We supply build-it-yourself toys to a large retail chain, which renews its range and its terms with us every year. For next season it wants a buildable light-up snow leopard robot, for children from six.

1. Volume is 100,000 a year.
2. It moves forward on its own legs over a smooth table, at 30 mm/s or more, with no wheels.
3. Standing, it is at most 165 mm high, 170 mm long and 110 mm wide. It weighs no more than 300 g with cells.
4. It runs on AA cells (IEC LR6, up to 14.5 x 50.5 mm), which a parent changes with an ordinary screwdriver.
5. Head and body light up. A pat changes the colour in the head. As a night light it turns itself off after 20 minutes.
6. A child starts a run by handling the animal itself, not by a button. A separate off switch cuts all power.
7. The works arrive closed. The child clicks on at least eight more pieces by hand, with no push above 50 N. The legs pull off again with 30 N or less.
8. It survives a child leaning on the top of the head with 70 N, and a finger pushing an ear or the tail with 20 N. Holding the legs while it runs must do no harm.
9. It is used indoors, and must pass EN 71-1 and EN 62115. No loose screw may come off with the cell cover.
10. The maker is an injection moulder with an assembly line. Its presses take moulds with two slides at most. Soldering is done at one bench before assembly, and nothing is adjusted on the line.
11. Tools should be few: a piece that can serve both left and right should do so.

# The design

**What the brief loads**

The leaning child decides the structure. With 70 N over the front of the head, the forepaws take nearly all of it, 35 N each. The front edge of a paw's pad lies about 20 mm ahead of the shoulder axis. Whatever holds the foreleg at a 14 mm arm therefore sees 35 x 20 / 14 = 50 N. Walking loads are far smaller.

**Two cells in the belly, the motor lengthwise**

Two AA cells in series give 3 V, which suits a small brushed motor. A third cell would fit within 110 mm if the legs moved out by about 7 mm. It would add 23 g and at best spare a small voltage converter, so I keep two. They lie side by side, low and mostly behind the forelegs, to balance the large head.

The motor is a 130 size, 15 mm across its flats. Lengthwise, with its flats upright, it fits a case 15.6 mm wide inside. Crosswise it would be 35.5 mm long over cap and shaft. The links to the forelegs pass at that height, so they and the legs would move out by some 10 mm a side, and the hind paws would span about 115 mm. Lengthwise wins, at the price of a crown gear to turn the corner.

**A bound, not a walk**

One crankshaft drives all four legs. If left and right were half a turn apart, the hind soles would differ by 6 mm in height over a 62 mm track. That rolls the toy by 5.5 degrees and swings the ear tips by 14 mm to either side. With both cranks in phase it stays level from side to side.

Each hind leg hangs on a crank pin of 3 mm throw and slides in an upright slot 11.5 mm below it. Its sole sweeps 2 x 3 x 32.5 / 11.5 = 17 mm. A side link from an eccentric swings the foreleg, whose paw sweeps 2 x 3 x 31 / 14 = 13 mm. The eccentric trails the crank pin by 120 degrees, so the two pairs take turns. The paws stay on the floor. Raked TPE treads slide forward and bite backward, and the forepaws slide ahead on a hard heel. I expect about 15 mm a turn.

**50 to 1, with a clutch**

Three stages, 28/8 x 36/10 x 40/10, give 50.4 to 1. At 8,000 rpm the crank makes 159 rpm, or 2.65 turns a second, hence about 40 mm/s. At 86% a mesh the crank gets 0.6 x 50.4 x 0.63 = 19 mN m. I estimate peaks of 20 to 27 mN m, at which the motor slows; its stall is worth about 82. A 50 to 1 worm at 40% would leave only 12 mN m.

Two links at 50 N on a 3 mm throw can put 300 mN m on the crank. At the output gear's 10 mm radius that is 30 N on teeth of module 0.5 and 2.2 mm face, or about 70 MPa, too much for nylon. So the gear turns freely on the shaft, and a spring presses it on six V ridges of a keyed ring. As it lifts, the spring gives 0.84 x (13 - 7.5) = 4.6 N at a mean radius of 4.1 mm. On 45 degree flanks with a friction of 0.3 it slips at 4.6 x 4.1 x 1.3 / 0.7 = 35 mN m. Tooth load falls to 3.5 N.

Acetal runs on nylon at every mesh. The shaft is 2.5 mm hexagon steel, so that cranks and ring need no separate keys.

**Links and shoulders for the 70 N**

The side link is 47.5 mm long, in nylon with 30% glass. As a flat strip of plain nylon, 6 x 1.8 mm, it would buckle at about 9 N. Two flanges, 2.1 mm high, raise its second moment from 2.9 to 18.7 mm4. With 700 MPa for moist plain nylon and both ends free to tilt, it would still hold only 9.87 x 700 x 18.7 / 47.5² = 57 N, too near the 50. With glass, at 5,000 MPa moist, it holds 9.87 x 5000 x 18.7 / 47.5² = 409 N. Its pin pushes 2.2 mm off the middle of the bare strip at its end, which sees 50 x 2.2 / 3.24 + 50 / 10.8 = 39 MPa; moist glass nylon bears about 100.

The shoulder lever turns in the case wall and again near the seam, over 11 mm in all. The foreleg's axle snaps through it with two barbed prongs. A stiff blade, 1.7 x 6.8 mm, runs between them. Were it alone to carry the leg's bending, 35 N at 17 mm, it would see 45 MPa, which acetal bears.

**A head that closes by hand**

The head splits into face and back, so the seam stays off the face. Each half slides on a tongue of the case, 14 x 3 mm, and hooks there. Six pegs enter slit sockets at about 5 N each; solid sockets would grip by the full stiffness of the boss. With the back's hook I estimate 40 N.

**Light and controls**

The board lies in the head over the motor. Three colour LEDs shine up into a clear polycarbonate crest, and two white lamps shine down behind the clear flanks. A boost converter gives the LEDs 3.6 V, since two cells at 0.9 V give only 1.8. A vibration sensor feels the pat.

Lifting the tail starts a run. Its lever presses a detector switch by about 1.4 of its 2.4 mm, and the case stops the tail before the switch bottoms. A slide switch in the chest breaks the plus lead.

**Moulding 100,000 sets**

At this volume every plastic piece is injection moulded, with walls of about 1.5 mm and 0.5 to 1.5 degrees of draft on most faces. White shells are ABS. The clear torso shells are polycarbonate, with windows over their hooks so that blades in the cavity form the catches without slides. Only the muzzle, ears and shoulder axle need one slide, and the hip levers two. Contacts are stamped, springs coiled, and the shaft is cut from bar.

Motor, switches, lamps, connectors, pins and screws are bought.

**Wires, assembly and service**

Seven wires stay inside the case. A bulkhead keeps five of them out of the gear room; the tail switch's pair runs past the gears between posts. All are soldered or crimped at the bench, and the board is reached through two plugs. Only one lead crosses between the case halves, and its loop stows under the motor. Everything inside the case but the cells and the plus contact goes into the right half. Two long pegs guide the left half on before it meets pins and switches, and four screws close it. The left crank, levers, chest and torso shells follow.

The child then fits muzzle, face with crest, head back, ears and legs. The cell door has an M2 screw held by a washer. Two slots under the head's seam let it be pried open.

**Check against the brief**

1. Volume: the moulded design suits it, but the press hours and the line's time per toy aren't shown, and are to be worked out.
2. Speed: about 40 mm/s, to be tested. It depends on the treads, and a slippery floor will slow it.
3. Size: met, at 147 high, 152 long and 97 mm wide. Mass: met on an estimate of 215 g, to be weighed.
4. Cells: met. Two of 14.5 mm lie in a bay 29.8 mm wide, and one of 50.5 mm leaves its spring 2.8 mm, against about 1.8 when solid. The door's screw has a cross recess.
5. Light: head and body are lit, but the ears catch only the crest's glow. Pat and 20-minute timer are to be tested with the firmware.
6. Off switch: it breaks the plus lead, but is rated 1 A and briefly carries 1.5 A as the motor starts, so its life is to be tested. It is already closed by then, and breaks less than its rating: even with the clutch slipping, the motor draws about 0.4 + 1.1 x (35 - 19) / (82 - 19) = 0.68 A, and the lights add about 0.1 A. The start by the tail passes through the controller, and is to be tested with the firmware.
7. Pieces: met, with nine (muzzle, two head halves, two ears, four legs) besides the crest. The 40 N push and a leg release of 20 to 25 N are to be tested.
8. Lean: to be tested. The link holds 409 N against 50, but its glass may wear the acetal eccentric, which is to be tested too. The head's front tongue, 2.25 mm thick at its groove, has yet to be worked out for this load. The clutch will slip and let the legs shift. Ear: its peg sees about 31 MPa with 20 N at the tip, or 35 MPa from the side, where ABS yields at about 40, to be tested. Tail: to be tested. Lifted with 20 N, the arm sees at most 20 x 23.5 / 20.9 = 22 MPa, and pushed sideways 20 x 23.5 / 14.9 = 32 MPa and a twist, but the stop lies close to the pivot and multiplies the load on the trunnions, whose stress must be calculated before release. Held legs: the clutch slips before the motor stalls, but its torque hangs on friction. At 0.2 it slips at 28 mN m, barely above the peak, so grease must stay off the ridges. The slip torque must be measured, and the spring made stiffer if it comes near the peak.
9. Standards: to be tested. The screw stays with the door.
10. Maker's limits: met, with a fixture for the left crank, since the hexagon would also take it 60 degrees out of phase.
11. Tools: met. Seven moulded pieces serve both sides. The hip lever is one of them, as it has no rib to refuse the other side's leg, which would make it two shapes. It needs none: a leg on the wrong side would point backward, and pulls off again. In all, 43 moulded shapes remain, mostly the price of the animal's form.

design.py (build123d, millimetres) builds the pieces and their assembly, and ends with product, the parts list, where each made piece names the folder of its shop programs. Its other words: bodies: what moves as one, the first standing still; joins: how the copies of a body hold; joints: a tree, each at 0 in the pose drawn; holds_by: the pair that keeps a setting, or hand, or load; stops: copies that meet at the end of a range; loops: pins that close a linkage; couples: gears, screws, belts and cables; followers: pushed along until they touch; springs: their two ends; cables: drawn only; order: each copy with the way it comes from, and how far; show: about six seconds of the product at work; along: threaded on before the wire is fixed; yearly: how many are made in a year; spec: the ratings, loads, sizes and flows of such a product; turn: leaves its place by turning; drives: what moves each axis. Part 1 of 3:

FILE: design.py
import math
from bisect import bisect
from functools import cache
from itertools import accumulate

from build123d import *

# The nose points to -y and the animal's left is +x. Pairs of numbers on the side of the body are (y, z).

# ---- moulding and fits
WALL, THIN, RIB = 1.6, 1.5, 1.1
DRAFT = 1
GAP = 0.15  # between pieces that stand still
PLAY = 0.25  # on the diameter of a moulded pivot
TIGHT, CEMENT = 0.08, 0.1  # acetal pressed on steel; play in a cemented seat
PEG_D, PEG_LONG, BOSS_D = 2.6, 4, 4.6
LEAD_IN = 0.4  # at the mouths of bores, pockets and grooves
CRUSH, SOCKET_BOSS_D = 0.075, 5  # round pegs bite this much into the flats of six-sided sockets
JAW_BOSS_D, JAW_SLIT = 5.4, (1, 7.5)  # the sockets that a child closes are slit (width, depth) into two springy jaws, and take about 5 N a peg
SCREW_D, SCREW_HEAD_D, SCREW_HEAD_HIGH, PILOT_D, CLEAR_D = 2.2, 4.2, 1.8, 1.75, 2.6  # thread-forming screws
PRONG, BARB, BARB_LONG, RELEASE = 1.1, 0.5, 2, 0.3  # a barb lets go over a face of 60 degrees
# The keyed snaps of the legs: (width, height, chamfer, prong, solid length in the hole, barb, length of its rear face).
# The shoulders bear a child who leans on the head, and each leg pulls off with 20 to 25 N
HIP_FORK, SHOULDER_FORK = (5, 4.4, 0.7, PRONG, 2.5, BARB, RELEASE), (5.4, 6.8, 0.6, 0.85, 2.5, 0.4, 0.4)
SHOULDER_BLADE = 1.7  # between the prongs of a shoulder's fork; it bears the bending of the leg, so that they need only spring

# ---- axes
SHOULDER = (-7, 31)
SHOULDER_ARM = 14  # the forelegs swing through 25 degrees
CRANK, THROW = (43, 47), 3
HIP_ROD = 11.5  # crank pin to hip: 15 degrees each way
ECCENTRIC_LAG = 120  # degrees behind the crank pin, so that the hind legs still push as the forepaws begin to pull
CRANK_PIN = (CRANK[0], CRANK[1] - THROW)
HIP = (CRANK_PIN[0], CRANK_PIN[1] - HIP_ROD)
TAIL_PIVOT, TAIL_LIFT = (63, 46), 20

# ---- skins: rows of (along, one side, other side, low, high, widest line, fullness below, fullness above)
HEAD_SEAM = -4
FACE = [(-54.8, -1.5, 1.5, 89, 95, 92, 2, 2), (-54.2, -4.5, 4.5, 79, 102, 89, 2, 2), (-51.7, -10, 10, 67.5, 109, 86, 2.1, 2.2), (-47, -17.5, 17.5, 55.5, 113.5, 83, 2.3, 2.4),
        (-40, -26, 26, 46.7, 117.5, 81, 2.4, 2.45), (-30, -36, 36, 43.8, 121.5, 80, 2.45, 2.35), (-18, -43.3, 43.3, 43.2, 123.8, 80, 2.36, 2.25), (-10, -45.9, 45.9, 43, 124.5, 80, 2.3, 2.2),
        (HEAD_SEAM, -46.5, 46.5, 42.8, 124.7, 80, 2.3, 2.2)]
SKULL = [FACE[-1], (-2, -46.4, 46.4, 44.4, 124.6, 80, 2.3, 2.2), (1.5, -46.2, 46.2, 49, 124.2, 80, 2.45, 2.2), (6, -45.8, 45.8, 52.5, 123.1, 80, 2.65, 2.15), (15, -43.7, 43.7, 54.5, 119.5, 80, 2.75, 2.05),
         (25, -38, 38, 57, 113, 80, 2.6, 2), (34, -28.5, 28.5, 62, 104, 80, 2.3, 2), (40, -15, 15, 71, 93.5, 81, 2, 2), (42, -2.5, 2.5, 79.5, 84.5, 82, 2, 2)]
SNOUT = [(-63.1, -1, 1, 69.9, 71.7, 70.8, 2, 2), (-62.8, -3.4, 3.4, 67.2, 73, 70, 2, 2), (-61.8, -6.5, 6.5, 65, 74.5, 69.5, 2, 2), (-59, -11, 11, 62.8, 77.4, 69, 2.3, 2), (-54, -14.8, 14.8, 61.5, 79.3, 68.5, 2.6, 2),
         (-47, -17.2, 17.2, 61, 80.2, 68, 2.7, 2), (-38, -17.6, 17.6, 60.7, 80.6, 68, 2.7, 2)]
BRIDGE = [(75, -13, 13, -59, -44, -48, 1.6, 2), (79, -10.5, 10.5, -57.7, -44, -49.5, 1.5, 2), (81.5, -8.5, 8.5, -56.5, -44, -50.5, 1.5, 2), (84.5, -5.6, 5.6, -55.7, -44, -51.5, 1.7, 2), (86.7, -2, 2, -54.1, -44, -52, 2, 2)]
NOSE = [(-65.2, -1, 1, 73.2, 74.6, 74, 2, 2), (-64.6, -3.2, 3.2, 70.8, 76.1, 74.3, 1.8, 2.3), (-63, -5.3, 5.3, 69.4, 77.4, 75, 1.7, 2.8), (-60.5, -6.3, 6.3, 69.2, 77.9, 75.3, 1.7, 3), (-58.5, -6.5, 6.5, 69.1, 78, 75.4, 1.7, 3)]
TORSO = [(-23.3, -2, 2, 38.5, 43.5, 41, 2, 2), (-22.4, -6, 6, 31.5, 50, 41, 2.4, 2.2), (-20, -11.2, 11.2, 25.5, 55, 41, 3, 2.5), (-14, -17.4, 17.4, 21.5, 59, 40.5, 3.6, 2.6), (-4, -21.5, 21.5, 20, 62, 40, 3.8, 2.6),
         (10, -23.3, 23.3, 18.5, 64, 40, 3.9, 2.6), (28, -24, 24, 17.7, 65.5, 39, 3.9, 2.7), (45, -24, 24, 17.7, 64.5, 38, 3.8, 2.7), (56, -22.5, 22.5, 18, 62.5, 35, 3.5, 2.4), (64, -19, 19, 19.6, 58.5, 34, 3, 2.2),
         (71, -12.5, 12.5, 23.5, 52, 35, 2.5, 2.1), (74.5, -6, 6, 30, 45, 37, 2, 2), (75.5, -1.5, 1.5, 36, 40, 38, 2, 2)]
FOREPAW = [(0, -13.3, 17, -0.3, 30, 14.5, 2.3, 2.4), (4, -13.5, 17.4, 0.7, 32.8, 16, 2.3, 2.4), (10.5, -12.8, 16.5, 3.7, 35.3, 18.5, 2.3, 2.4)]
FORELEG = [FOREPAW[-1], (15, -11.2, 15.4, 8.8, 36.8, 21.5, 2.4, 2.4), (22, -10.5, 13.6, 14.3, 37.8, 25.5, 2.4, 2.4), (28, -10.3, 11.7, 18, 37.4, 27.5, 2.4, 2.4), (32, -9.7, 10.3, 20.7, 36.6, 28.5, 2.4, 2.4),
           (33.5, -8, 8.5, 22.5, 35.8, 29, 2.3, 2.3), (34, -4.5, 4.5, 25.5, 34, 29.5, 2, 2)]
SOLE, HIND_TREAD = 1, 1.8  # the treads stand this far under the paws
HIND_PAW = [(HIND_TREAD, -15.3, 15.3, -15.3, 15.3, 0, 2, 2), (5, -15.1, 15.1, -14.8, 15.1, 0, 2, 2), (8.5, -14.6, 14.6, -13.7, 14.7, 0.3, 2, 2)]
INSTEP = [HIND_PAW[-1], (11.5, -12.6, 12.6, -10.8, 13.4, 1, 2, 2), (13.5, -10, 10, -8, 12, 2, 2, 2)]
SHIN = [(12, -2, 7.8, 31, 38, 34, 2.2, 2.2), (16, -2.8, 9.7, 28.2, 38.2, 33, 2.3, 2.3), (24, -4, 10.6, 26.2, 38.4, 32.7, 2.4, 2.3), (32, -4.6, 10.1, 25.9, 38.4, 32.5, 2.5, 2.3),
        (36, -4.2, 8.6, 26.5, 37.8, 32.3, 2.4, 2.2), (38.5, -3, 5.8, 27.8, 36.4, 32.2, 2.2, 2.1), (39.7, -1.5, 2, 30.4, 34, 32.2, 2, 2)]  # the lobe before the thigh, about the haunch's seam
TAIL = [(-19.3, -1.5, 1.5, -7.8, -4.6, -6.2, 2, 2), (-18, -3.7, 3.7, -9.3, -2.3, -5.8, 2, 2), (-14, -5.7, 5.7, -9, 1.6, -3.7, 2, 2), (-7.7, -6.6, 6.6, -7.4, 5.6, -0.9, 2, 2), (-2, -6.3, 6.3, -6.3, 6.3, 0, 2, 2),
        (0.5, -5, 5, -5, 5, 0, 2, 2), (2, -3.4, 3.4, -3.4, 3.4, 0, 2, 2), (2.6, -1.2, 1.2, -1.2, 1.2, 0, 2, 2)]

# ---- head
EYE_AT, EYE_TURN, EYE_TILT = (32.2, -26.3, 82.3), 53, 3
EYE_D, EYE_RISE, EYE_SKIN, EYE_FLARE, EYE_BLEND = 43, 4, 1, 30, 5
EYE_CHEEK, EYE_CHEEK_TURN = 1.6, 225  # the cheek takes this much off the eye, toward the mouth
MUZZLE_SEAM = [(0, 87.3), (6, 85.8), (11.5, 81.3), (16, 75), (18.4, 68.5), (17.6, 63.5), (15, 59), (11.5, 54), (6, 51.4), (0, 50.7)]  # (x, z), round muzzle and mouth
LIP, THROAT = 62.5, -39.5  # height of the mouth's corners; floor of the mouth
FANG_AT, FANG_D, FANG_LONG = (10.5, -50.3, 63.8), 6.6, 6.5
MUZZLE_PEG = (8.5, 69)
HEAD_HOOK_WIDE, SLEEVE_SLIT = 6, 13  # the hooks for muzzle and drive case
SLEEVE_GUSSET = (7.8, 1.3, -22, 51.5, 86)  # x, thickness, reach, foot and top of the ribs that brace the front sleeve
MUZZLE_HOOK_Z, MUZZLE_CATCH, MUZZLE_BARB = 63.2, -51, 1.1
NOSE_PEG, NOSE_PEG_Z, SCAR_ROOM = (6, 5, 3), 74, 0.5  # the socket is deeper than the peg, for the gate's scar
TONGUE_AT, TONGUE, TONGUE_DROOP, TONGUE_TAB = (0, -42, 56.3), (9, 8.6, 2.1), 24, (8, 4.5, 2.4)
HEAD_PEGS = [(14.5, 119.3), (33, 106), (37.6, 64.5)]  # (x, z) on each side
PRY_SLOT = (28, 5, 0.8)  # x, width and depth of two slots under the seam, by which the head is opened; one takes the face's gate scar
NECK = [(0, -24), (7, -22.9), (12.5, -20), (18.3, -14), (22.3, -5), (23.6, 2)]  # (x, y), round the collar
NAPE = [(-8, -23.6, 23.6, 12, 64.6, 39, 2.7, 2.7), (50, -27, 27, 11, 68, 39, 2.7, 2.7)]  # over the back
CREST_AT, CREST_LEAN = (0, -28, 105), 10
CREST_BASE = [(0, -23.4), (3.6, -22.2), (7, -17.5), (9.6, -9), (10.1, 8), (10.4, 27)]  # (x, y) in the crest's own frame
CRYSTAL_PITCH, CRYSTAL_R, CRYSTAL_POINT = 6.2, 3.9, 5.5
CRYSTALS = [(0, -3.05, 31), (0, -2, 34.5), (0, -1, 35.3), (0, 0, 32), (0, 1, 31), (0, 2, 32.5), (0, 3, 32.3), (0, 3.7, 29.5),
            (0.62, -2.5, 28.5), (1, -1.5, 31), (1, -0.5, 33), (1, 0.5, 28), (1, 1.5, 30.5), (1, 2.5, 29), (1, 3.5, 27)]  # (column, row, height); the outer columns on both sides
SPLINTERS, SPLINTER_R = [(0.5, -3.15, 29), (1.15, -2, 26), (1.4, -1, 28.5), (1.42, 0, 24.5), (1.42, 1, 27), (1.42, 2, 25), (1.42, 3, 24)], 2.2  # the slender ones between them
CREST_WING, CREST_TOE = (13, -42, -35, 105), (5, -8, 1.5, 117)  # tabs: half width, from y, to y, underside
EAR_AT, EAR_LEAN, EAR_BACK, EAR_TURN = (22.5, HEAD_SEAM, 122.8), 18, 18, 12
EAR_RIM = [(-13.2, -3.5), (-13, 5.8), (-9.1, 14.2), (-2.9, 22.8), (4.8, 28.2), (12.3, 28), (19.2, 21.2), (22.4, 10.6), (22.6, 1), (20.5, -2.8), (12, -5), (0, -10), (-10, -9.5)]
EAR_CUP, EAR_DEEP, EAR_GROOVE = (3, 5), 6.5, 2
EAR_FOLD = [(-11.2, -5, 2.7), (-10.4, 3.9, 3.2), (-6.6, 12.3, 3.4), (-1.1, 20.3, 2.9), (5.1, 26, 2.1)]  # (x, z, half width) along the rolled inner edge
EAR_POST, EAR_POST_HIGH, MOUND = [(5.4, 0), (4.6, 2.8), (0.6, 4), (-3.3, 4.5)], 12.6, (15, 8.6, 3.4)  # half of the post's section
EAR_PEG, EAR_PEG_BACK, EAR_CATCH = (6.6, 5, 8), 0.7, 6

# ---- torso
COLLAR = [(-30, 47), (-5, 48.5), (3, 57), (25, 61), (33, 63), (34, 75), (-30, 75)]  # what the head covers
COLLAR_LAND = [(16.6, 0), (16.4, 12), (15.3, 25), (13.8, 29), (11.4, 33), (7, 33), (7, 0)]  # (x, y): it blunts the collar's inner edge to 0.5, clear of the case
ARCH = [(-30, 38), (-20, 39), (-11.5, 43.3, 9), (3, 36.5, 20), (10, 28, 15), (12.5, 10), (-30, 10)]
CHEEK_X, CHEST_TOP, CHEST_BACK = 15.8, 44, 13
CHEEK = [(-30, 41), (-9, 40.2, 8), (2.6, 34, 8), (2.8, 10), (-30, 10)]
KNOB_Z, KNOB_D, KNOB_TIP, KNOB_SLOT, KNOB_TRAVEL = 32, 5, -23, (9.6, 5.6), 2
HOOKS, HOOK_WIDE, HOOK_THICK = [(16.5, 39), (57, 39)], 4.4, 1.3
SHELL_PEG = (56, 52)
SHELL_DIMPLES = [(1.2, 41.5, 3.8, 21.6), (11.4, 43.1, 3, 22.7)]  # (y, z, diameter, x of the floor)
SHELL_RIB, SHELL_RIB_X = (19.8, 33.5, 45), 20.2  # (y, foot, top) and edge of an upright rib inside the flank
SHELL_SEAT, SHELL_SEAT_X = (27, 35.7, 3), (13, 14.8, 17)  # (y, underside, height), and x of tip, lead-in and heel, of a bracket behind the haunch
HIP_RIM_AT, HIP_RIM, HIP_RIM_X = (43, 36), (10.3, 13.5, 1.4), 24.3  # half axes and width of the bead that arches round the haunch
SPRUE_AT, SPRUE_PAD_D = (36.3, 40), 4.4  # a pad behind the haunch, on which the sprue is cut off

# ---- legs and tail
FORE_TOE, FORE_SPLAY = (36.5, -32), 33
SHOULDER_CAP_AT, SHOULDER_CAP = (0, 29.8, 32.3), (7.6, 6.8, 6.4)
FORE_CLAWS = [(-66, 1.3), (-25, 0.55), (25, 0.5), (60, 1.3)]  # (angle from the toe, how far it stands out)
CLAW_R, CLAW_HIGH = 3.3, 5.2
LEG_SCREWS = [(17.5, 9.7, 6.6), (30.4, 17, 5.2)]  # (y, z, recess)
ARMPIT = [(16.3, 7.6), (14.4, 10), (11.8, 11.3), (7, 12.8)]  # (x, radius about the shoulder)
AXLE_HEAD, AXLE_CHAMFER = (8, 9.4, 2), 1.3
PAD, PAD_HIGH, PAD_LIP, TREAD_PITCH = (4.5, 6, 25.5), 4, 1.2, 3.2
PAD_HEEL = 3  # the treads stop this far short, so that the paw swings ahead on its hard heel
HAUNCH_SEAM, HAUNCH_FACE = 31.5, 24.7
THIGH_AT, THIGH, THIGH_LEAN = (42, 31), (10.8, 15, 20.3), 6
HAUNCH_PEGS = [(40.5, 45.3), (40, 22)]
HIND_PAW_AT, HIND_SPLAY = (31, 39.7), 32
HIND_CLAWS = [(-52, 1.3), (-16, 1.5), (16, 1.5), (52, 1.3)]
HIND_SOLE_D, HIND_SOLE_HIGH, ROCKER_R = 27.5, 3.8, 120  # the sole is slightly crowned, and rolls as the leg swings
SOLE_KEYS, SOLE_KEY_Z = (40, 140, 270), 2.9
ANKLE_Y, ANKLE, ANKLE_FOOT = 41, (3, 8), 7.5
TAIL_AT, TAIL_LEAN = (0, 78.3, 60.5), 22
TUFT = [(7.3, 0), (7.1, 3), (6, 7), (3.8, 11), (1.2, 14)]  # (radius, height)
TUFT_LOCKS = 7
TUFT_STEM_D, TUFT_STEM_TOP = 5.6, 9
TAIL_EYE, TAIL_PEG = (80, 48), (80, 56)

# ---- gear train, module 0.5, 50.4 to 1
MODULE, PRESSURE, SHIFT, BACKLASH = 0.5, 20, 0.3, 0.05
MOTOR_TEETH, CROWN_TEETH, PINION_TEETH, MIDDLE_TEETH, OUTPUT_TEETH = 8, 28, 10, 36, 40
CROWN = (23, 55)
CROWN_TOOTH = [(6.8, 0.22, 0.44), (8, 0.16, 0.7)]  # (radius, half thickness at the tip, at the root)
CROWN_TIP, CROWN_ROOT, CROWN_BACK = 1.75, 2.8, 4.1
MIDDLE_WHEEL, OUTPUT_WHEEL = (-1.2, 1), (-4.9, -2.7)  # 1 is left between them while the clutch lifts the output gear
PIN_D, PIN_LONG, PIN_BORE, HUB_D, HUB_END = 2, 16, 2.15, 4, 5.4
MIDDLE_HUB_D = 6  # wider than its bearing boss, so that the gate's scar runs free
OUTPUT_HUB_D = 5.2  # the clutch spring's seat
CROWN_HUB = (0.1 - HUB_END, HUB_END + 0.15)  # the pinion's thrust leaves the crown gear in full mesh
SHAFT_AF, SHAFT_LONG, SHAFT_LEAD, SHAFT_OVER = 2.5, 25, (2.1, 0.8), 3  # the lead-in's diameter and length; clear of the corners
SHAFT_RING = (2.3, 1.8, 1.1)  # the groove that each crank creeps into: diameter, distance from the end, width
CLUTCH_D, CLUTCH_RIDGES, CLUTCH_RIDGE, SPRING_SEAT = 11, 6, 0.5, -0.5
CLUTCH_SPRING = dict(wire=0.4, outer=4.1, active_coils=6, free_length=13, fitted_length=8)  # 4.3 N, guided by the shaft: the clutch slips before the motor stalls
JOURNAL_D, JOURNAL_IN, ECCENTRIC_D, CRANK_PIN_D = 5.6, 7.5, 12, 4
LINK_X, LINK_THICK, LINK_WIDE, LINK_PIN_D, LINK_PIN_LONG = 9.5, 1.8, 6, 3.5, 3.5
LINK_FLANGE, FLANGE_ENDS = (1.3, 2.1), (9.3, 4.6)  # thickness and height; how far they stop short of the eccentric and of the pin
LEVER_X, LEVER_THICK, LEVER_HUB_D, LEVER_EYE_D = 11.7, 1.8, 10, 6.4
LEVER_IN, YOKE_WIDE, YOKE_BRIDGE = 9.3, 4.5, (5.8, 7.1)  # the face behind which the axle's barbs catch; the yoke that bridges them
PINTLE_D, PINTLE_END = 4.4, 0.3  # the lever's inner journal, which spreads its bearing over 11
HIP_LEVER_X, HIP_JOURNAL_D, HIP_CATCH = 16.7, 7, 34

# ---- drive case
CASE_X = 9.3
CASE = [(-13.6, 24.4, 6.6), (8, 24.4), (8, 33), (67, 33, 2), (68.3, 46, 6), (65, 51.5, 4), (56, 58.3, 8), (45, 60.3, 8), (32.2, 62, 4), (26, 66.2, 3), (20, 66.4), (20, 70), (-16.8, 70), (-16.8, 42.5, 2), (-13.6, 39.3)]
BAY_X, BAY_Y, BAY_Z = 16.4, (5, 64), (17.6, 35.8)  # for two IEC LR6 (AA) cells, 14.5 at most and 49.2 to 50.5 long
BELLY_FLAT, BELLY_SLOPE = 10, 17  # bay and door follow the belly
CELL_X, CELL_Z, CELL_D, CELL_LONG = 7.35, 26.6, 14.3, 50.3
BOX_X, BOX_Y, BOX_Z = 14.5, (-16.8, 21), (65, 81.5)
BOARD, BOARD_Z = (25.6, 34, 1.2), 72.5
TENON, TENON_Z = (7, 5, 3), 72  # half width, length, thickness of the two tongues that carry the head
SLEEVE_GAP, TENON_GROOVE = 0.4, (2, 0.75)  # how far the head's sleeves stop short of the box; the catch beyond that, and its depth
LIGHT_AT, LIGHT_D = -7, 11
CASE_SCREWS = [(1.5, 31, 0), (21.7, 38.1, -90), (33.8, 58.5, 80), (64.3, 39.2, 0)]  # (y, z, the way of its web to the wall, if it has one)
CASE_PEGS, CASE_PEG_LONG = [(-12.7, 42.3, 200), (18.2, 78.6, 0)], (7, 12)  # they pilot the left half before it meets pins, motor and switches
BULKHEAD_Y, BULKHEAD_TOP = 12.7, 61  # it keeps the leads out of the gear room
MOTOR_FACE, MOTOR_CAN, MOTOR_SHAFT_D, MOTOR_SHAFT_LONG = 10, (20, 15, 25), 2, 8.5  # 130-size motor; its shaft ends clear of the crown gear's pinion
MOTOR_NOSE, MOTOR_CAP = (6, 1.6), (10, 2)
POWER_SWITCH, POWER_SWITCH_Y, SLIDER = (8.6, 3.5, 3.7), -13.8, (1.5, 5)
TAIL_SWITCH, TAIL_SWITCH_Y, PLUNGER_D, PLUNGER_TOP, PLUNGER_TRAVEL = (5.8, 5.8, 3.6), 57, 2.6, 8.6, 2.4  # the case stops the tail 0.5 short of this travel, with all play taken up
TAIL_ARM, TAIL_FINGER, TRUNNION_D = (4, 5.6), (8.3, 2.4), 3  # the switch's spring and the tail's weight return it; 0.2 N lifts it
TAIL_FINGER_Z = TAIL_PIVOT[1] + 0.5
LAMP, LAMP_D, LAMP_WINDOW = (10.9, 16), 3, 4.6  # (x, y) under the board, from where each shines down between case and clear flank
DOOR_TAB, DOOR_NECK, DOOR_WASHER = 5, 14, (4, 0.4)
DOOR_SCREW_Y, DOOR_SCREW_HEAD, NUT_Z, NUT_AF, NUT_HIGH = 66.9, (3.8, 1.2), 20.8, 4, 1.6  # ISO 7046 and ISO 4032, M2
STRIP, CONTACT_WIDE, CONTACT_Z, CONTACT_HOLE = 0.3, 14.1, (22.2, 33.8), (2.2, 31.8, 1.5)
CONTACT_GROOVE, CONTACT_BARB = (0.8, 0.3), (1.6, 0.23)  # a groove's width and edge play at the seam; a barb's place from the end, and its height
BUTTON_D, BUTTON_HIGH = 5.4, 0.9  # the plus contact stands as far off its wall, so that the ribs of the other half stop it and the minus contact
CONTACT_Y = (BAY_Y[0] + THIN + 0.16, BAY_Y[1] - THIN - 0.16)
CELL_SPRING = dict(wire=0.4, outer=BUTTON_D, active_coils=2.5, free_length=7.8, fitted_length=round(CONTACT_Y[1] - CONTACT_Y[0] - 2 * (STRIP + BUTTON_HIGH) - CELL_LONG, 2))
WIRE_D, TAIL_WAY_X = 0.9, (-6.1, -7.1)
TAIL_GUIDES = [(56, 47.5, 0), (43, 55.3, 90), (27.5, 59.3, 55)]  # pairs of posts that the leads are laid between: (y, z, way of the pair)
TAIL_SHELF = (4.8, 42.2)  # (x, z) of the rib that holds these leads off the shell's rear hook
MOTOR_TAG, POWER_TAG, TAIL_TAG, LAMP_LEG = (3, -13, 65.3), (1.2, -11.2, 36.6), (4.2, 1.2, 1.2), (1.27, 2.2)
PLUG_PITCH, PLUG_PIN, PLUG_END, SOCKET_Y, SOCKET_HIGH = 2, 0.5, 8.25, (-1.35, 6.25), 4.8  # JST PH, side entry; lengths from the row of pins
HARNESS_SOCKET, MOTOR_SOCKET = (-3.9, 1, 4, 1), (6.5, 3, 2, -1)  # (x, y, poles, the way of its mouth along y), under the board
PINION_Y = (14.3, 18.3)

LENGTHWISE = Plane((0, 0, 0), x_dir=(-1, 0, 0), z_dir=(0, 1, 0))
CROSSWISE = Plane.YZ
SUBTRACT, INTERSECT = Mode.SUBTRACT, Mode.INTERSECT


def tan(degrees):
    return math.tan(math.radians(degrees))


def polar(radius, degrees, centre=(0, 0)):
    return centre[0] + radius * math.cos(math.radians(degrees)), centre[1] + radius * math.sin(math.radians(degrees))


def bearing(a, b):
    return math.degrees(math.atan2(b[1] - a[1], b[0] - a[0]))


FIRST_CENTRES, LAST_CENTRES = (MODULE * (PINION_TEETH + teeth) / 2 for teeth in (MIDDLE_TEETH, OUTPUT_TEETH))
SPAN = math.dist(CROWN, CRANK)
MIDDLE = polar(FIRST_CENTRES, bearing(CROWN, CRANK) - math.degrees(math.acos((FIRST_CENTRES ** 2 + SPAN ** 2 - LAST_CENTRES ** 2) / (2 * FIRST_CENTRES * SPAN))), CROWN)
ECCENTRIC_WAY = 270 - ECCENTRIC_LAG
ECCENTRIC, LINK_PIN = polar(THROW, ECCENTRIC_WAY, CRANK), (SHOULDER[0], SHOULDER[1] + SHOULDER_ARM)
LINK_LONG = math.dist(ECCENTRIC, LINK_PIN)
CASE_IN = CASE_X - THIN
ROOF = BAY_Z[1]

EYE = Pos(EYE_AT) * Rot(0, 0, EYE_TURN) * Rot(90 - EYE_TILT, 0, 0)
CREST = Pos(CREST_AT) * Rot(CREST_LEAN, 0, 0)
EAR_ROOT = Pos(EAR_AT) * Rot(0, EAR_LEAN, 0)
EAR_STEM = EAR_ROOT * Rot(-EAR_BACK, 0, 0) * Pos(0, EAR_PEG[1] / 2 - EAR_PEG_BACK, 0)
EAR = EAR_STEM * Rot(0, 0, EAR_TURN)
FORE = Pos(*FORE_TOE) * Rot(0, 0, FORE_SPLAY)
HIND = Pos(*HIND_PAW_AT) * Rot(0, 0, HIND_SPLAY)
TAIL_FRAME = Pos(TAIL_AT) * Rot(TAIL_LEAN, 0, 0)


# ---------------------------------------------------------------- lofted skins
def smooth(rows, count=240):
    """Many rows at even steps, on curves that pass through the given ones and never overshoot them."""
    steps = [math.hypot(b[0] - a[0], max(abs(v - u) for u, v in zip(a[1:5], b[1:5]))) for a, b in zip(rows, rows[1:])]
    rates = [[(v - u) / h for u, v in zip(a, b)] for a, b, h in zip(rows, rows[1:], steps)]
    slopes = [rates[0], *([2 * p * q / (p + q) if p * q > 0 else 0 for p, q in zip(a, b)] for a, b in zip(rates, rates[1:])), rates[-1]]
    run, out = [0, *accumulate(steps)], []
    for i in range(count + 1):
        s = run[-1] * i / count
        k = min(bisect(run, s), len(steps)) - 1
        t, h = (s - run[k]) / steps[k], steps[k]
        out.append([(1 + 2 * t) * (1 - t) ** 2 * a + t * (1 - t) ** 2 * h * p + t * t * (3 - 2 * t) * b + t * t * (t - 1) * h * q
                    for a, b, p, q in zip(rows[k], rows[k + 1], slopes[k], slopes[k + 1])])
    return out


def inset(fine, at, wall):
    """The row at this place, moved in by one wall (out, if the wall is negative)."""
    k = max(1, min(bisect([r[0] for r in fine], at), len(fine) - 1))
    t = max(0, min(1, (at - fine[k - 1][0]) / (fine[k][0] - fine[k - 1][0])))
    row = [at, *(a + (b - a) * t for a, b in zip(fine[k - 1][1:], fine[k][1:]))]
    near = [(r, math.copysign(math.sqrt(wall ** 2 - (r[0] - at) ** 2), wall)) for r in (*fine, row) if abs(r[0] - at) <= abs(wall)]
    first, last = (max, min) if wall > 0 else (min, max)
    for i in (1, 3):
        row[i:i + 2] = first(r[i] + d for r, d in near), last(r[i + 1] - d for r, d in near)
    row[5] = max(row[3] + 0.25 * (row[4] - row[3]), min(row[5], row[4] - 0.25 * (row[4] - row[3])))
    return row


def half_round(row, side, lean, count):
    """Points at even steps on one side of a section, from its low end to its high end."""
    at, one, other, low, high, mid, below, above = row
    wide, fine = other if side > 0 else one, []
    for k in range(201):
        turn = math.pi * (k / 200 - 0.5)
        reach, power = (mid - low, below) if turn < 0 else (high - mid, above)
        out = abs(math.cos(turn)) ** (2 / power) if 0 < k < 200 else 0
        fine.append(Vector(wide * out, mid + math.copysign(abs(math.sin(turn)) ** (2 / power), turn) * (reach - lean * abs(wide) * out), at))
    run = [0, *accumulate((b - a).length for a, b in zip(fine, fine[1:]))]
    spots = [(bisect(run, s := run[-1] * k / count) - 1, s) for k in range(1, count)]
    return [fine[0], *(fine[i] + (fine[i + 1] - fine[i]) * ((s - run[i]) / (run[i + 1] - run[i])) for i, s in spots), fine[-1]]


def section(row, draft=0.0, count=12):
    """A full oval. With draft it leans in from the plane between its two sides, where its mould parts."""
    sides = [half_round(row, side, tan(draft), count) for side in (1, -1)]
    if not draft:
        return Wire([Edge.make_spline(sides[0] + sides[1][-2:0:-1], periodic=True, parameters=list(range(2 * count + 1)))])
    edges = []
    for side, points in zip((1, -1), sides):
        ways = [Vector(way, tan(draft) * side).normalized() * (points[1] - points[0]).length for way in (side, -side)]
        edges.append(Edge.make_spline(points[::side], ways, parameters=list(range(count + 1)), scale=False))
    return Wire(edges)


def skin(rows, plane=Plane.XY, wall=0.0, shut=(1, 1), draft=0.0, count=20):
    """A smooth solid through rows. With a wall: the room inside it, which ends one wall short of each shut end."""
    fine, (start, end) = smooth(rows), (rows[0][0], rows[-1][0])
    first, last = start + wall * shut[0], end - wall * shut[1]
    places = [first + (r[0] - start) * (last - first) / (end - start) for r in smooth(rows, count)]
    return Solid.make_loft([plane * section(inset(fine, at, wall), draft) for at in places])


def egg(at, a, b, c):
    """An ellipsoid with these half axes, its poles on z."""
    ball = Solid.make_sphere(1).transform_geometry(Matrix([[a, 0, 0, 0], [0, b, 0, 0], [0, 0, c, 0], [0, 0, 0, 1]]))
    return ball.moved(Location(at))


def curve(points, grow=0.0):
    """A closed, flowing outline through points that run anticlockwise, grown all round."""
    line = Edge.make_spline([Vector(p) for p in points], periodic=True)
    count = 3 * len(points)
    spots = [line.position_at(k / count) + line.tangent_at(k / count).cross(Vector(0, 0, 1)) * grow for k in range(count)]
    return Wire([Edge.make_spline(spots, periodic=True, parameters=list(range(count + 1)))])


def both_sides(half):
    """The points of a symmetric outline, from those of its +x half."""
    return half + [(-x, y) for x, y in half[::-1] if x]


# ---------------------------------------------------------------- drafted features
def outline(corners, grow=0.0):
    """A polygon of corners (a, b) or (a, b, radius), grown all round."""
    points = [Vector(c[0], c[1]) for c in corners]
    hand = math.copysign(1, sum(a.cross(b).Z for a, b in zip(points, points[1:] + points[:1])))
    bends = []
    for k, corner in enumerate(corners):
        a, b = (points[k] - points[k - 1]).normalized(), (points[(k + 1) % len(points)] - points[k]).normalized()
        tip = points[k] + (a + b).cross(Vector(0, 0, hand)) * (grow / (1 + a.dot(b)))
        radius = max(corner[2] + grow * math.copysign(1, a.cross(b).Z * hand), 0.2) if len(corner) > 2 else 0
        half = math.acos(a.dot(b)) / 2
        bends.append((tip - a * (radius * math.tan(half)), tip + (b - a).normalized() * (radius / math.cos(half) - radius), tip + b * (radius * math.tan(half)), radius))
    edges = []
    for bend, after in zip(bends, bends[1:] + bends[:1]):
        if bend[3]:
            edges.append(Edge.make_three_point_arc(*bend[:3]))
        edges.append(Edge.make_line(bend[2], after[0]))
    return Wire(edges)


def rect(a, b, radius=0.0):
    return [(p, q, radius) if radius else (p, q) for p, q in ((a[0], b[0]), (a[1], b[0]), (a[1], b[1]), (a[0], b[1]))]


def span(middle, size):
    return middle - size / 2, middle + size / 2


def prism(corners, plane, start, end, draft=0.0, grow=0.0, shape=outline):
    """An outline, true at start, that narrows by the draft on its way to end."""
    return Solid.make_loft([plane.offset(at) * shape(corners, size) for at, size in ((start, grow), (end, grow - tan(draft) * abs(end - start)))], ruled=True)


def bar(xs, ys, zs, along="x", draft=0.0):
    """A block. Along one axis its sizes run from root to tip: it is true at the tip, and thicker toward the root."""
    plane, a, b, (root, tip) = {"x": (CROSSWISE, ys, zs, xs), "y": (LENGTHWISE, [-x for x in xs], zs, ys), "z": (Plane.XY, xs, ys, zs)}[along]
    return prism(rect(sorted(a), sorted(b)), plane, tip, root, -draft)


def pin(root, tip, d, draft=0.0):
    """A round peg, boss or hole: d at its tip, thicker toward the root."""
    way = Vector(tip) - Vector(root)
    if draft:
        return Solid.make_cone(d / 2 + tan(draft) * way.length, d / 2, way.length, Plane(root, z_dir=way))
    return Solid.make_cylinder(d / 2, way.length, Plane(root, z_dir=way))


def stud(at, root, tip, d, draft=0.0):
    """A pin that lies crosswise at (y, z)."""
    return pin((root, *at), (tip, *at), d, draft)


def peg(root, tip, d, lead=0.4):
    """A straight peg with a chamfered tip."""
    long = (Vector(tip) - Vector(root)).length
    return turned([(0, 0), (d / 2, 0), (d / 2, long - lead), (d / 2 - lead * 0.7, long), (0, long)], Plane(root, z_dir=Vector(tip) - Vector(root)))


def turned(profile, plane=Plane.XY):
    """A profile of (radius, height) turned about the plane's normal."""
    return plane * Solid.revolve(Face(Plane.XZ * outline(profile)), 360, Axis.Z)


def hexagon(across_flats, turn=0.0, centre=(0, 0)):
    return [polar(across_flats / math.sqrt(3), turn + 60 * k, centre) for k in range(6)]


def socket(mouth, floor):
    """A six-sided hole for a round peg."""
    way = Vector(floor) - Vector(mouth)
    return prism(hexagon(PEG_D, 15), Plane(mouth, z_dir=way), 0, way.length)


def jaws(x, z, mouth, turn):
    """What makes a socket with a lead-in, a core pin and a slit of a boss that runs forward from this mouth. The jaws open along this turn."""
    wide, deep = JAW_SLIT
    frame = Plane((x, mouth, z), x_dir=(math.cos(math.radians(turn)), 0, math.sin(math.radians(turn))), z_dir=(0, -1, 0))
    return [frame * tool for tool in (prism(hexagon(PEG_D), Plane.XY, 0, PEG_LONG), pin((0, 0, 0), (0, 0, LEAD_IN + 0.1), PEG_D - 0.2, 45), pin((0, 0, 0), (0, 0, deep + 3.5), PEG_D - 0.5, 0.6),
                                      bar(span(0, wide), span(0, JAW_BOSS_D + 1.6), (0, deep), "z", 0.55))]


def hull(a, radius_a, b, radius_b):
    """The face round two circles."""
    way, open_by = bearing(a, b), math.degrees(math.acos((radius_a - radius_b) / math.dist(a, b)))
    ends = [[Vector(polar(r, way + turn, c)) for turn in turns] for c, r, turns in ((a, radius_a, (open_by, 180, -open_by)), (b, radius_b, (-open_by, 0, open_by)))]
    return Face(Wire([Edge.make_three_point_arc(*ends[0]), Edge.make_line(ends[0][2], ends[1][0]), Edge.make_three_point_arc(*ends[1]), Edge.make_line(ends[1][2], ends[0][0])]))


def fork_section(sizes, wings=0.0):
    """The corners of a fork's eight-sided key; wings carry its slanted faces on over the barbs."""
    a, b, corner = sizes[0] / 2, sizes[1] / 2, sizes[2]
    quarter = [(a + wings, b - corner - wings), (a - corner, b)]
    half = quarter + [(-y, z) for y, z in quarter[::-1]]
    return half + [(-y, -z) for y, z in half]


def fork(sizes, root, mouth, catch, blade=0.0):
    """A tapered key along x that splits into two barbed prongs, a little way inside the mouth of its hole; a stiff blade may run on between them."""
    way, wide, (_, high, _, prong, solid, barb, rear) = math.copysign(1, catch - root), sizes[0] / 2, sizes
    tip = catch + way * BARB_LONG
    half = [(root, wide + abs(catch - root) * tan(0.5)), (catch, wide), (catch + way * rear, wide + barb), (catch + way * (rear + RELEASE), wide + barb), (tip, wide - 0.2),
            (tip, wide - prong), (mouth + way * solid, wide - prong, 0.45 if blade else 1)]
    if blade:
        half += [(mouth + way * solid, blade / 2, 0.45), (tip - way * BARB_LONG / 4, blade / 2, 0.4)]
    key = prism(fork_section(sizes, 2 * barb), CROSSWISE, tip + way, root - way, -0.5, -(BARB_LONG + 1) * tan(0.5))
    return prism(half + [(p[0], -p[1], *p[2:]) for p in half[::-1]], Plane.XY, -high, high) & key


def fork_hole(sizes, mouth, catch):
    return prism(fork_section(sizes), CROSSWISE, catch, mouth, -0.5, 0.05)


def flare(corners, mouth=0.0, deep=LEAD_IN):
    """A lead-in round a pocket that runs from this x toward +x."""
    return prism(corners, CROSSWISE, mouth + deep + 0.05, mouth, -45, -0.05)


def hook_blade(wide, catch, way, face, other, ramp=0.0):
    """The way of the steel that forms a hook's catch: along y from the barb, clear of the hook's face and leaning 3 degrees on its other sides."""
    long, up = 26, math.copysign(1, other - face)
    ends = [(catch, wide, face, other), (catch + way * long, wide + 2 * long * tan(3), face - up * long * tan(0.6), other + up * long * tan(3))]
    if ramp:  # the steel itself runs on under the barb's sloping face
        ends.insert(0, (catch - way * ramp, *ends[0][1:]))
    return Solid.make_loft([LENGTHWISE.offset(y) * outline(rect(span(0, w), sorted(zs))) for y, w, *zs in ends], ruled=True)


def gable(z, way, wide=40):
    """All that lies above (way 1) or below (way -1) a flat end, which falls away from x = 0 by the draft."""
    fall = z - way * wide * tan(DRAFT)
    return prism([(-wide, fall), (0, z), (wide, fall), (wide, z + way * 30), (-wide, z + way * 30)], LENGTHWISE, -100, 100)


def flip(shape):
    return shape.mirror(Plane.YZ)


def pair(*shapes):
    return [s for shape in shapes for s in (shape, flip(shape))]


def within(features, body):
    """Bosses and ribs, trimmed where they run into the wall."""
    return [s for feature in features for s in (feature & body).solids()]


def opposite(place):
    """The same place on the right side."""
    (x, y, z), (a, b, c) = place.position, place.orientation
    return Location((-x, y, z), (a, -b, -c))


def other_hand(piece):
    with BuildPart() as p:
        add(piece)
        mirror(about=Plane.YZ, mode=Mode.REPLACE)
    return p.part


# ---------------------------------------------------------------- head
def eye_rim(grow=0.0):
    cheek = lambda turn: EYE_CHEEK * math.exp(-(((turn - EYE_CHEEK_TURN + 180) % 360 - 180) / 22) ** 2)
    return Wire([Edge.make_spline([Vector(polar(EYE_D / 2 + grow - cheek(turn), turn)) for turn in range(0, 360, 15)], periodic=True, parameters=list(range(25)))])


def eyeball(sunk):
    radius = ((EYE_D / 2) ** 2 + EYE_RISE ** 2) / (2 * EYE_RISE)
    return Solid.make_sphere(radius - sunk, Plane((0, 0, EYE_RISE - radius), x_dir=(0, 0, -1), z_dir=(0, 1, 0)))


@cache
def face_skin(wall=0.0):
    return skin(FACE, LENGTHWISE, wall, shut=(1, 0), count=22)


@cache
def face_form(wall=0.0):
    """The front of the head with its eye sockets and the recess for muzzle and mouth."""
    flare = Solid.make_loft([Pos(0, 0, high - EYE_SKIN - wall) * eye_rim(0.25 + wall * 0.27 + high / tan(EYE_FLARE)) for high in (-0.6, 10)], ruled=True)
    with BuildPart() as p:
        add(face_skin(wall))
        add(pair(EYE * (flare - eyeball(EYE_SKIN + wall))), mode=SUBTRACT)
        if not wall:
            fillet([e for e in p.faces().sort_by(SortBy.AREA)[-1].edges() if math.pi * EYE_D < e.length < 4 * EYE_D], EYE_BLEND)
        add(prism(both_sides(MUZZLE_SEAM)[::-1], LENGTHWISE, THROAT + wall, -60, -DRAFT, wall, curve), mode=SUBTRACT)
    return p.part


def crest_base(grow, start, end, draft=0.0, rear=CREST_BASE[-1][1]):
    """The crest's plinth: round in front, and square at the seam of the head."""
    def shape(half, size):
        line = Edge.make_spline([Vector(p) for p in both_sides(half[::-1])[::-1]])
        spots = [line.position_at(k / 24) + line.tangent_at(k / 24).cross(Vector(0, 0, 1)) * size for k in range(25)]
        ends = [Vector(spots[k].X * (1 + (rear - half[-1][1]) * 0.002), rear + size) for k in (-1, 0)]
        return Wire([Edge.make_spline([ends[1], *spots[2:-2], ends[0]]), Edge.make_line(*ends)])
    return prism(CREST_BASE, Plane.XY, start, end, draft, grow, shape)


def face_notches():
    """The openings for crest and neck, both open toward the seam."""
    line = Edge.make_spline([Vector(x, y, 20) for x, y in both_sides(NECK[::-1])])
    neck = Solid.extrude(Face(Wire([line, Edge.make_line(line @ 1, line @ 0)])), (0, 0, 36))
    return [CREST * crest_base(0.3, 0, 60, rear=36), neck]


def ear_mounds(side):
    """The halves of the two mounds under the ears, before (-1) or behind (1) the seam."""
    foot, top, high = MOUND
    mound = EAR_ROOT * Solid.make_cone(foot / 2 + 1, top / 2, high + 1, Plane.XY.offset(-high - 1))
    return pair(mound & bar((0, 60), (HEAD_SEAM, HEAD_SEAM + side * 20), (100, 140)))


SLEEVE_FLOOR = TENON_Z - TENON[2] / 2 - 0.15


def head_sleeve(root, mouth):
    """A sleeve that takes one tongue of the drive case. Two slits make a hook of its floor, whose barb lies in the tongue's groove."""
    wide, _, thick = TENON
    way, (catch, high) = math.copysign(1, root - mouth), TENON_GROOVE
    sleeve = bar((-wide - RIB - 0.4, wide + RIB + 0.4), (root, mouth), span(TENON_Z, thick + 2 * RIB + 0.8), "y", 0.6)
    room = bar((-wide + 0.1, wide - 0.1), (mouth, root), span(TENON_Z, thick - 0.2), "y", 0.6)
    side = [(0, -0.5), (0, 0), (catch - 2 * RELEASE, high), (catch - RELEASE, high), (catch + 0.1, 0), (catch + 0.1, -0.5)]
    barb = prism([(mouth + way * s, SLEEVE_FLOOR + z) for s, z in side], CROSSWISE, 0.1 - HEAD_HOOK_WIDE / 2, HEAD_HOOK_WIDE / 2 - 0.1)
    slit = bar(span(HEAD_HOOK_WIDE / 2 + 0.6, 1), (mouth - way, mouth + way * SLEEVE_SLIT), (SLEEVE_FLOOR - 3, SLEEVE_FLOOR + 1), "y", 0.6)
    return (sleeve - room + barb).cut(*pair(slit))


def sleeve_blade(way, ramp=0.0):
    mouth = BOX_Y[way > 0] + way * SLEEVE_GAP
    return hook_blade(HEAD_HOOK_WIDE + 0.2, mouth + way * (TENON_GROOVE[0] + 0.1), way, SLEEVE_FLOOR - 0.02, SLEEVE_FLOOR + 1.1, ramp)


def muzzle_hook():
    """It reaches forward over the muzzle's floor, and drops into a window in the roof of the mouth."""
    z, catch, root = MUZZLE_HOOK_Z, MUZZLE_CATCH, THROAT + 0.5
    side = [(root, z), (catch + 0.3, z), (catch - 0.35, z - MUZZLE_BARB), (catch - 0.7, z - MUZZLE_BARB), (catch - 2.7, z + 0.2), (catch - 2.7, z + THIN), (root, z + THIN + 0.25)]
    return prism(side, CROSSWISE, -10, 10) & bar(span(0, HEAD_HOOK_WIDE), (root, catch - 2.7), (z - 5, z + 5), "y", 0.6)


def muzzle_blade(ramp=0.0):
    return hook_blade(HEAD_HOOK_WIDE + 0.5, MUZZLE_CATCH + 0.3, 1, MUZZLE_HOOK_Z + 0.02, MUZZLE_HOOK_Z - MUZZLE_BARB - 0.1, ramp)


def muzzle_window():
    return bar(span(0, HEAD_HOOK_WIDE + 0.6), (MUZZLE_CATCH - 3, MUZZLE_CATCH), (40, MUZZLE_HOOK_Z + 0.6), "z", DRAFT)


def head_bosses(way, d, slit=False):
    """Bosses at the seam, each tied to the wall by a web."""
    bosses = []
    for x, z in HEAD_PEGS:
        turn = bearing((0, FACE[-1][5]), (x, z))
        out = polar(5, turn, (x, z))
        faces = [LENGTHWISE.offset(HEAD_SEAM + way * deep) * hull((-x, z), r, (-out[0], out[1]), r - d / 2 + 0.8).outer_wire() for deep, r in ((0, d / 2), (34, d / 2 + 0.35))]
        boss = Solid.make_loft(faces, ruled=True)
        bosses.append(boss.cut(*jaws(x, z, HEAD_SEAM, turn)) if slit else boss)
    return bosses


def sleeve_gusset():
    """It carries the front sleeve's bending out to the rim of the throat."""
    x, thick, reach, foot, top = SLEEVE_GUSSET
    root = THROAT + WALL / 2
    side = [(root, foot), (root + 2, foot + 0.1), (reach, TENON_Z - 2.5), (reach, TENON_Z + 2.5), (root + 2, top - 0.1), (root, top)]
    return prism(side, CROSSWISE, 0, 20) & bar(span(x, thick), (root, reach), (40, 100), "y", 0.55)


def make_face_shell():
    wide, front, back, under = CREST_WING
    with BuildPart() as p:
        add(face_form())
        add(ear_mounds(-1))
        rail = bar(span(wide - 1.3, THIN), (-54, back), (under - 3.5, 125), "y", 0.6) - bar((0, 20), (back, front - GAP), (under - 0.05, under + WALL + 0.05), "y", 0.6)  # holds the crest
        add(face_form(THIN).cut(*pair(rail, *head_bosses(-1, JAW_BOSS_D, slit=True))), mode=SUBTRACT)
        add(face_notches(), mode=SUBTRACT)
        add([head_sleeve(THROAT + WALL / 2, BOX_Y[0] - SLEEVE_GAP), muzzle_hook(), *pair(sleeve_gusset())])
        add([sleeve_blade(-1), muzzle_blade()], mode=SUBTRACT)
        add(pair(peg((MUZZLE_PEG[0], THROAT + 0.5, MUZZLE_PEG[1]), (MUZZLE_PEG[0], THROAT - PEG_LONG + 0.3, MUZZLE_PEG[1]), PEG_D + CRUSH)))
        add(bar(span(0, TONGUE_TAB[0] + 2.4), (THROAT + 1, THROAT + 3), span(tongue_root(), TONGUE_TAB[2] + 2.4)))
        add(bar(span(0, TONGUE_TAB[0]), (THROAT - 1, THROAT + 4), span(tongue_root(), TONGUE_TAB[2])), mode=SUBTRACT)
    return p.part


@cache
def skull_skin(wall=0.0):
    return skin(SKULL, LENGTHWISE, wall, shut=(0, 1), count=30)


def nape():
    return skin(NAPE, LENGTHWISE, count=1)


def ear_peg():
    """A square post, and beside it a barbed finger."""
    wide, thick, high = EAR_PEG
    out, finger = wide / 2, wide / 2 - PRONG - 0.1
    face = [(-out - 0.1, -2), (out + 0.1, -2), (out, EAR_CATCH), (out + BARB, EAR_CATCH + RELEASE), (out + BARB, EAR_CATCH + 2 * RELEASE), (out - 0.2, high), (finger, high),
            (finger, 0.3, 0.4), (finger - 1, 0.3, 0.4), (finger - 1, high), (0.5 - out, high), (-out, high - 0.6)]
    return EAR_ROOT * prism(face, Plane.XZ, 1, -9, 0.6, 0.02) & EAR_STEM * bar((-9, 9), span(EAR_PEG_BACK, thick), (-5, high + 2.2), "z", 0.55)


def pry_slots():
    x, wide, deep = PRY_SLOT
    return pair(bar(span(x, wide), (HEAD_SEAM - 1, HEAD_SEAM + deep), (44, 54), "y", 5))


def make_head_back():
    wide, _, back, under = CREST_TOE
    with BuildPart() as p:
        add(skull_skin())
        add(ear_mounds(1))
        add(pair(ear_peg() & bar((0, 60), (HEAD_SEAM, 20), (100, 140))))
        rail = bar(span(wide - 1.5, THIN), (30, back - 3.5), (under - 3.2, 130), "y", 0.6) - bar((0, 20), (HEAD_SEAM, back + GAP), (under - 0.05, under + WALL + 0.05), "y", 0.6)  # holds the crest
        add(skull_skin(THIN).cut(head_sleeve(44, BOX_Y[1] + SLEEVE_GAP), *pair(rail, *head_bosses(1, PEG_D + 0.7))), mode=SUBTRACT)
        add([nape(), sleeve_blade(1), *pry_slots()], mode=SUBTRACT)
        add(pair(*(peg((x, HEAD_SEAM + 0.5, z), (x, HEAD_SEAM - PEG_LONG + 0.3, z), PEG_D + CRUSH) for x, z in HEAD_PEGS)))
    return p.part


def nose_seat(wall=0.0):
    at, one, other, low, high, *rest = NOSE[-1]
    return Solid.make_loft([LENGTHWISE * section((y, one - g, other + g, low - g, high + g, *rest)) for y, g in ((at - 10, wall + 0.3), (at + wall, wall + 0.1))], ruled=True)


@cache
def snout(wall=0.0):
    return skin(SNOUT, LENGTHWISE, wall, shut=(1, -1), count=12)


def make_muzzle():
    x, y, z = FANG_AT
    wide, long, thick = NOSE_PEG
    with BuildPart() as p:
        add(face_skin())
        add(prism(both_sides(MUZZLE_SEAM)[::-1], LENGTHWISE, THROAT, -70, 0, -0.05, curve) & bar((-30, 30), (-70, 0), (LIP, 100)), mode=INTERSECT)
        add([snout(), skin(BRIDGE, count=8)])
        with BuildPart(mode=Mode.PRIVATE) as fang:
            with BuildSketch(Plane.XZ):
                with BuildLine():
                    Spline((FANG_D / 2, 0), (FANG_D / 2 - 0.8, -FANG_LONG * 0.55), (1.2, 0.6 - FANG_LONG), (0.4, -FANG_LONG))
                    Polyline((0.4, -FANG_LONG), (0, -FANG_LONG), (0, 1.2), (FANG_D / 2 - 0.6, 1.2), (FANG_D / 2, 0))
                make_face()
            revolve(axis=Axis.Z)
        add(pair(Pos(x, y, z) * fang.part))
        add(nose_seat(), mode=SUBTRACT)
        add(snout(THIN) - nose_seat(THIN), mode=SUBTRACT)
        add(face_skin(WALL), mode=SUBTRACT)
        add(muzzle_window(), mode=SUBTRACT)
        x, z = MUZZLE_PEG
        add(pair(*within([pin((x, -64, z), (x, THROAT, z), SOCKET_BOSS_D, 0.6)], snout(THIN / 2) - nose_seat(THIN / 2))))
        add(pair(*jaws(x, z, THROAT, 90), pin((x, THROAT, z), (x, -56, z), PEG_D - 0.7, 0.6)), mode=SUBTRACT)
        add(bar(span(0, wide - CEMENT), (NOSE[-1][0] + 0.5, NOSE[-1][0] - long), span(NOSE_PEG_Z, thick - CEMENT), "y", 0.55))
    return p.part


def nose_socket():
    wide, long, thick = NOSE_PEG
    return bar(span(0, wide), (NOSE[-1][0], NOSE[-1][0] - long - SCAR_ROOM), span(NOSE_PEG_Z, thick), "y", 0.55)

def make_nose():
    with BuildPart() as p:
        add(skin(NOSE, LENGTHWISE, count=10))
        add(nose_socket(), mode=SUBTRACT)
    return p.part


def tongue_root():
    return TONGUE_AT[2] + (THROAT - TONGUE_AT[1]) * tan(TONGUE_DROOP)


def make_tongue():
    droop = Pos(TONGUE_AT) * Rot(TONGUE_DROOP, 0, 0)
    with BuildPart() as p:
        add(droop * egg((0, 0, 0), *TONGUE))
        add(droop * egg((0, -3, TONGUE[2] + 0.1), 0.8, 5.5, 0.9), mode=SUBTRACT)
        add(bar((-20, 20), (THROAT, 0), (40, 70)), mode=SUBTRACT)
        add(bar(span(0, TONGUE_TAB[0] - CEMENT), (THROAT - 0.6, THROAT + TONGUE_TAB[1]), span(tongue_root(), TONGUE_TAB[2] - CEMENT)))
    return p.part


def make_eye():
    """A domed lens that is stuck in its socket; the same piece serves both sides."""
    with BuildPart() as p:
        add(Solid.extrude(Face(Pos(0, 0, -3) * eye_rim()), (0, 0, 10)))
        add(eyeball(0), mode=INTERSECT)
        add(eyeball(EYE_SKIN - 0.03), mode=SUBTRACT)
    return p.part


def crystal(x, y, radius, high, slant):
    rings = [(0, radius + high * tan(0.6), (x, y)), (high - CRYSTAL_POINT * radius / CRYSTAL_R, radius, (x, y)), (high, 0.5, polar(radius / 4, slant, (x, y)))]
    return Solid.make_loft([Pos(0, 0, z) * outline([polar(r, 60 * k, centre) for k in range(6)]) for z, r, centre in rings], ruled=True)


def under_crest():
    """All that lies under the crest's two tabs, in the crest's own frame."""
    floor = [(-70, CREST_WING[3]), (CREST_WING[2] + 1, CREST_WING[3]), (CREST_TOE[1] - 5, CREST_TOE[3]), (30, CREST_TOE[3]), (30, 60), (-70, 60)]
    return CREST.inverse() * prism(floor, CROSSWISE, -60, 60)


def cluster(places):
    """(x, y, height, lean) of each six-sided point."""
    return [(side * column * CRYSTAL_PITCH * math.sqrt(3) / 2, row * CRYSTAL_PITCH, high - 1.2 * (side < 0) * (-1) ** k, 137 * k * side)
            for k, (column, row, high) in enumerate(places) for side in ((1, -1) if column else (1,))]


def crystals(places, radius):
    return [crystal(x, y, radius, high, lean) for x, y, high, lean in cluster(places)]


def crest_cores():
    """One in each crystal, and slimmer where they crowd."""
    points, start = cluster(CRYSTALS), -8
    room = lambda at: min(math.dist(at, p[:2]) for p in points if p[:2] != at) / 2 - 0.5
    return [Pos(0, 0, start) * crystal(x, y, min(CRYSTAL_R - 1.7, room((x, y))), high - 2.5 - start, lean) for x, y, high, lean in points]


def make_crest():
    plinth = crest_base(0, -8, 30, 0.5, rear=26.3) & (CREST.inverse() * skin(FACE + SKULL[2:4], LENGTHWISE, -0.7, shut=(1, 0), count=14))
    with BuildPart() as p:
        add(plinth)
        add(crystals(CRYSTALS, CRYSTAL_R - 0.3) + crystals(SPLINTERS, SPLINTER_R))
        add([CREST.inverse() * bar((-wide, wide), (front, back), (under - 1, under + WALL)) for wide, front, back, under in (CREST_WING, CREST_TOE)])
        add(under_crest(), mode=SUBTRACT)
        add(crest_cores(), mode=SUBTRACT)
    return p.part


def ear_cup(wall=0.0):
    """The cup of the ear, from its rim back to the flat floor in which the post lies."""
    levels = [(-EAR_DEEP, 1), (-EAR_DEEP * 0.6, 0.93), (-EAR_DEEP * 0.25, 0.79), (0.4, 0.58), (WALL / 2 + 0.1, 0.36)]
    rims = []
    for k, (y, size) in enumerate(levels):
        points = [(EAR_CUP[0] + (x - EAR_CUP[0]) * size, EAR_CUP[1] + (z - EAR_CUP[1]) * size) for x, z in EAR_RIM[::-1]]
        rims.append(Plane.XZ.offset(wall * (0, 0.45, 0.8, 1.05, 1.1)[k] - y) * curve(points, -wall * (1, 0.9, 0.6, 0.25, 0)[k]))
    return Solid.make_loft(rims)


def under_ear():
    """The head's outline at its seam, with the mound, in the ear's own frame."""
    foot, top, high = MOUND
    line = [(-30, 1), (-foot / 2 - 1, -high + 1.1), (-top / 2 - 0.2, 0), (top / 2 + 0.2, 0), (foot / 2 + 1, -high + 0.9), (18, -5.5), (30, -11), (30, -30), (-30, -30)]
    return EAR.inverse() * EAR_ROOT * prism(line, Plane.XZ, -30, 30)


def ear_fold(wall=0.0):
    """The rolled inner edge of the ear; with a wall, the groove behind it."""
    way, ribs = Vector(EAR_FOLD[-1][0] - EAR_FOLD[0][0], 0, EAR_FOLD[-1][1] - EAR_FOLD[0][1]), []
    for x, z, wide in EAR_FOLD[:-1] if wall else EAR_FOLD:
        out, high, across = wide - wall, EAR_DEEP + wide * 0.55 - wall, EAR_GROOVE + 2 * (WALL - wall) if wall else 2 * wide
        rib = outline([(out - across - 0.2, -5), (out + 0.2, -5), (out, high, across * 0.4), (out - across, high, across * 0.4)])
        ribs.append(Plane((x, 0, z), x_dir=way.cross(Vector(0, 1, 0)), z_dir=way) * rib)
    return Solid.make_loft(ribs)


@cache
def make_left_ear():
    corners = EAR_POST + [(-x, -y) for x, y in EAR_POST]
    post = Solid.make_loft([Pos(0, EAR_PEG_BACK, z) * outline([(x * size, y * size) for x, y in corners]) for z, size in ((-4, 1.35), (2.5, 1.05), (EAR_POST_HIGH - 2.2, 1), (EAR_POST_HIGH, 0.55))], ruled=True)
    with BuildPart() as p:
        add([ear_cup(), ear_fold() & bar((-30, 30), (-20, -EAR_DEEP / 2), (-30, 40))])
        add(ear_cup(WALL) - ear_fold(), mode=SUBTRACT)
        add(post)
        add(ear_fold(WALL), mode=SUBTRACT)
        add(under_ear(), mode=SUBTRACT)
        add([ear_socket(), ear_window()], mode=SUBTRACT)
    return p.part


def ear_socket(below=5):
    wide, thick, high = EAR_PEG
    return Rot(0, 0, -EAR_TURN) * bar(span(0, wide + 0.05), span(EAR_PEG_BACK, thick + 0.05), (-below, high + 2.2), "z", 0.55)


def ear_window():
    """Beside the socket, for the peg's barb."""
    out = EAR_PEG[0] / 2
    ledge = EAR.inverse() * EAR_ROOT * bar((-20, 20), (-20, 20), (EAR_CATCH - 0.1, 20))
    return bar((out - 0.7, out + 2.4), (-8, 6), (2, EAR_PEG[2] + 2.3), "y", DRAFT) & ledge


def make_right_ear():
    return other_hand(make_left_ear())


# ---------------------------------------------------------------- torso
@cache
def torso_skin(wall=0.0):
    return skin(TORSO, LENGTHWISE, wall, draft=1.5, count=30)


def slot(a, b, width):
    """The corners of a slot with round ends about a and b."""
    way = bearing(a, b)
    return [(*polar(width / math.sqrt(2), way + turn, end), width / 2 - 0.05) for end, turn in ((a, 135), (a, 225), (b, -45), (b, 45))]


HIP_SLOT = slot((HIP[0], HIP[1] - 0.7), (HIP[0], HIP[1] + 2 * THROW + 0.7), HIP_JOURNAL_D + PLAY)
HIP_GUIDE_X = HIP_LEVER_X + 2.2


def hook_window(y, z):
    """The way of the steel that forms a hook's catch."""
    return prism(rect(span(y, HOOK_WIDE), (z + HOOK_THICK, z + HOOK_THICK + 1.6)), CROSSWISE, CASE_IN - 0.05, 30, -0.6)


def shell_windows():
    """Openings of a torso shell that widen outward: under the head, round the chest, for the hip, and over the hooks."""
    return [prism(COLLAR, CROSSWISE, -1, 30, -3, -0.3), prism(ARCH, CROSSWISE, -1, 30, -3, -1), prism(HIP_SLOT, CROSSWISE, HIP_GUIDE_X, 30, -0.6), *(hook_window(*at) for at in HOOKS)]


def shell_notches():
    """Openings toward the seam: for the cell bay, the door's screw and the tail"""
    return [bar((-1, BAY_X + 0.3), (0, BAY_Y[1] + 0.1), (0, 30), "x", 2), bar((-1, 4.2), (60, DOOR_SCREW_Y + 3.6), (0, NUT_Z + 3.6), "x", 2), bar((-1, TAIL_ARM[0] / 2 + 0.4), (64, 85), (43.4, 54.2))]
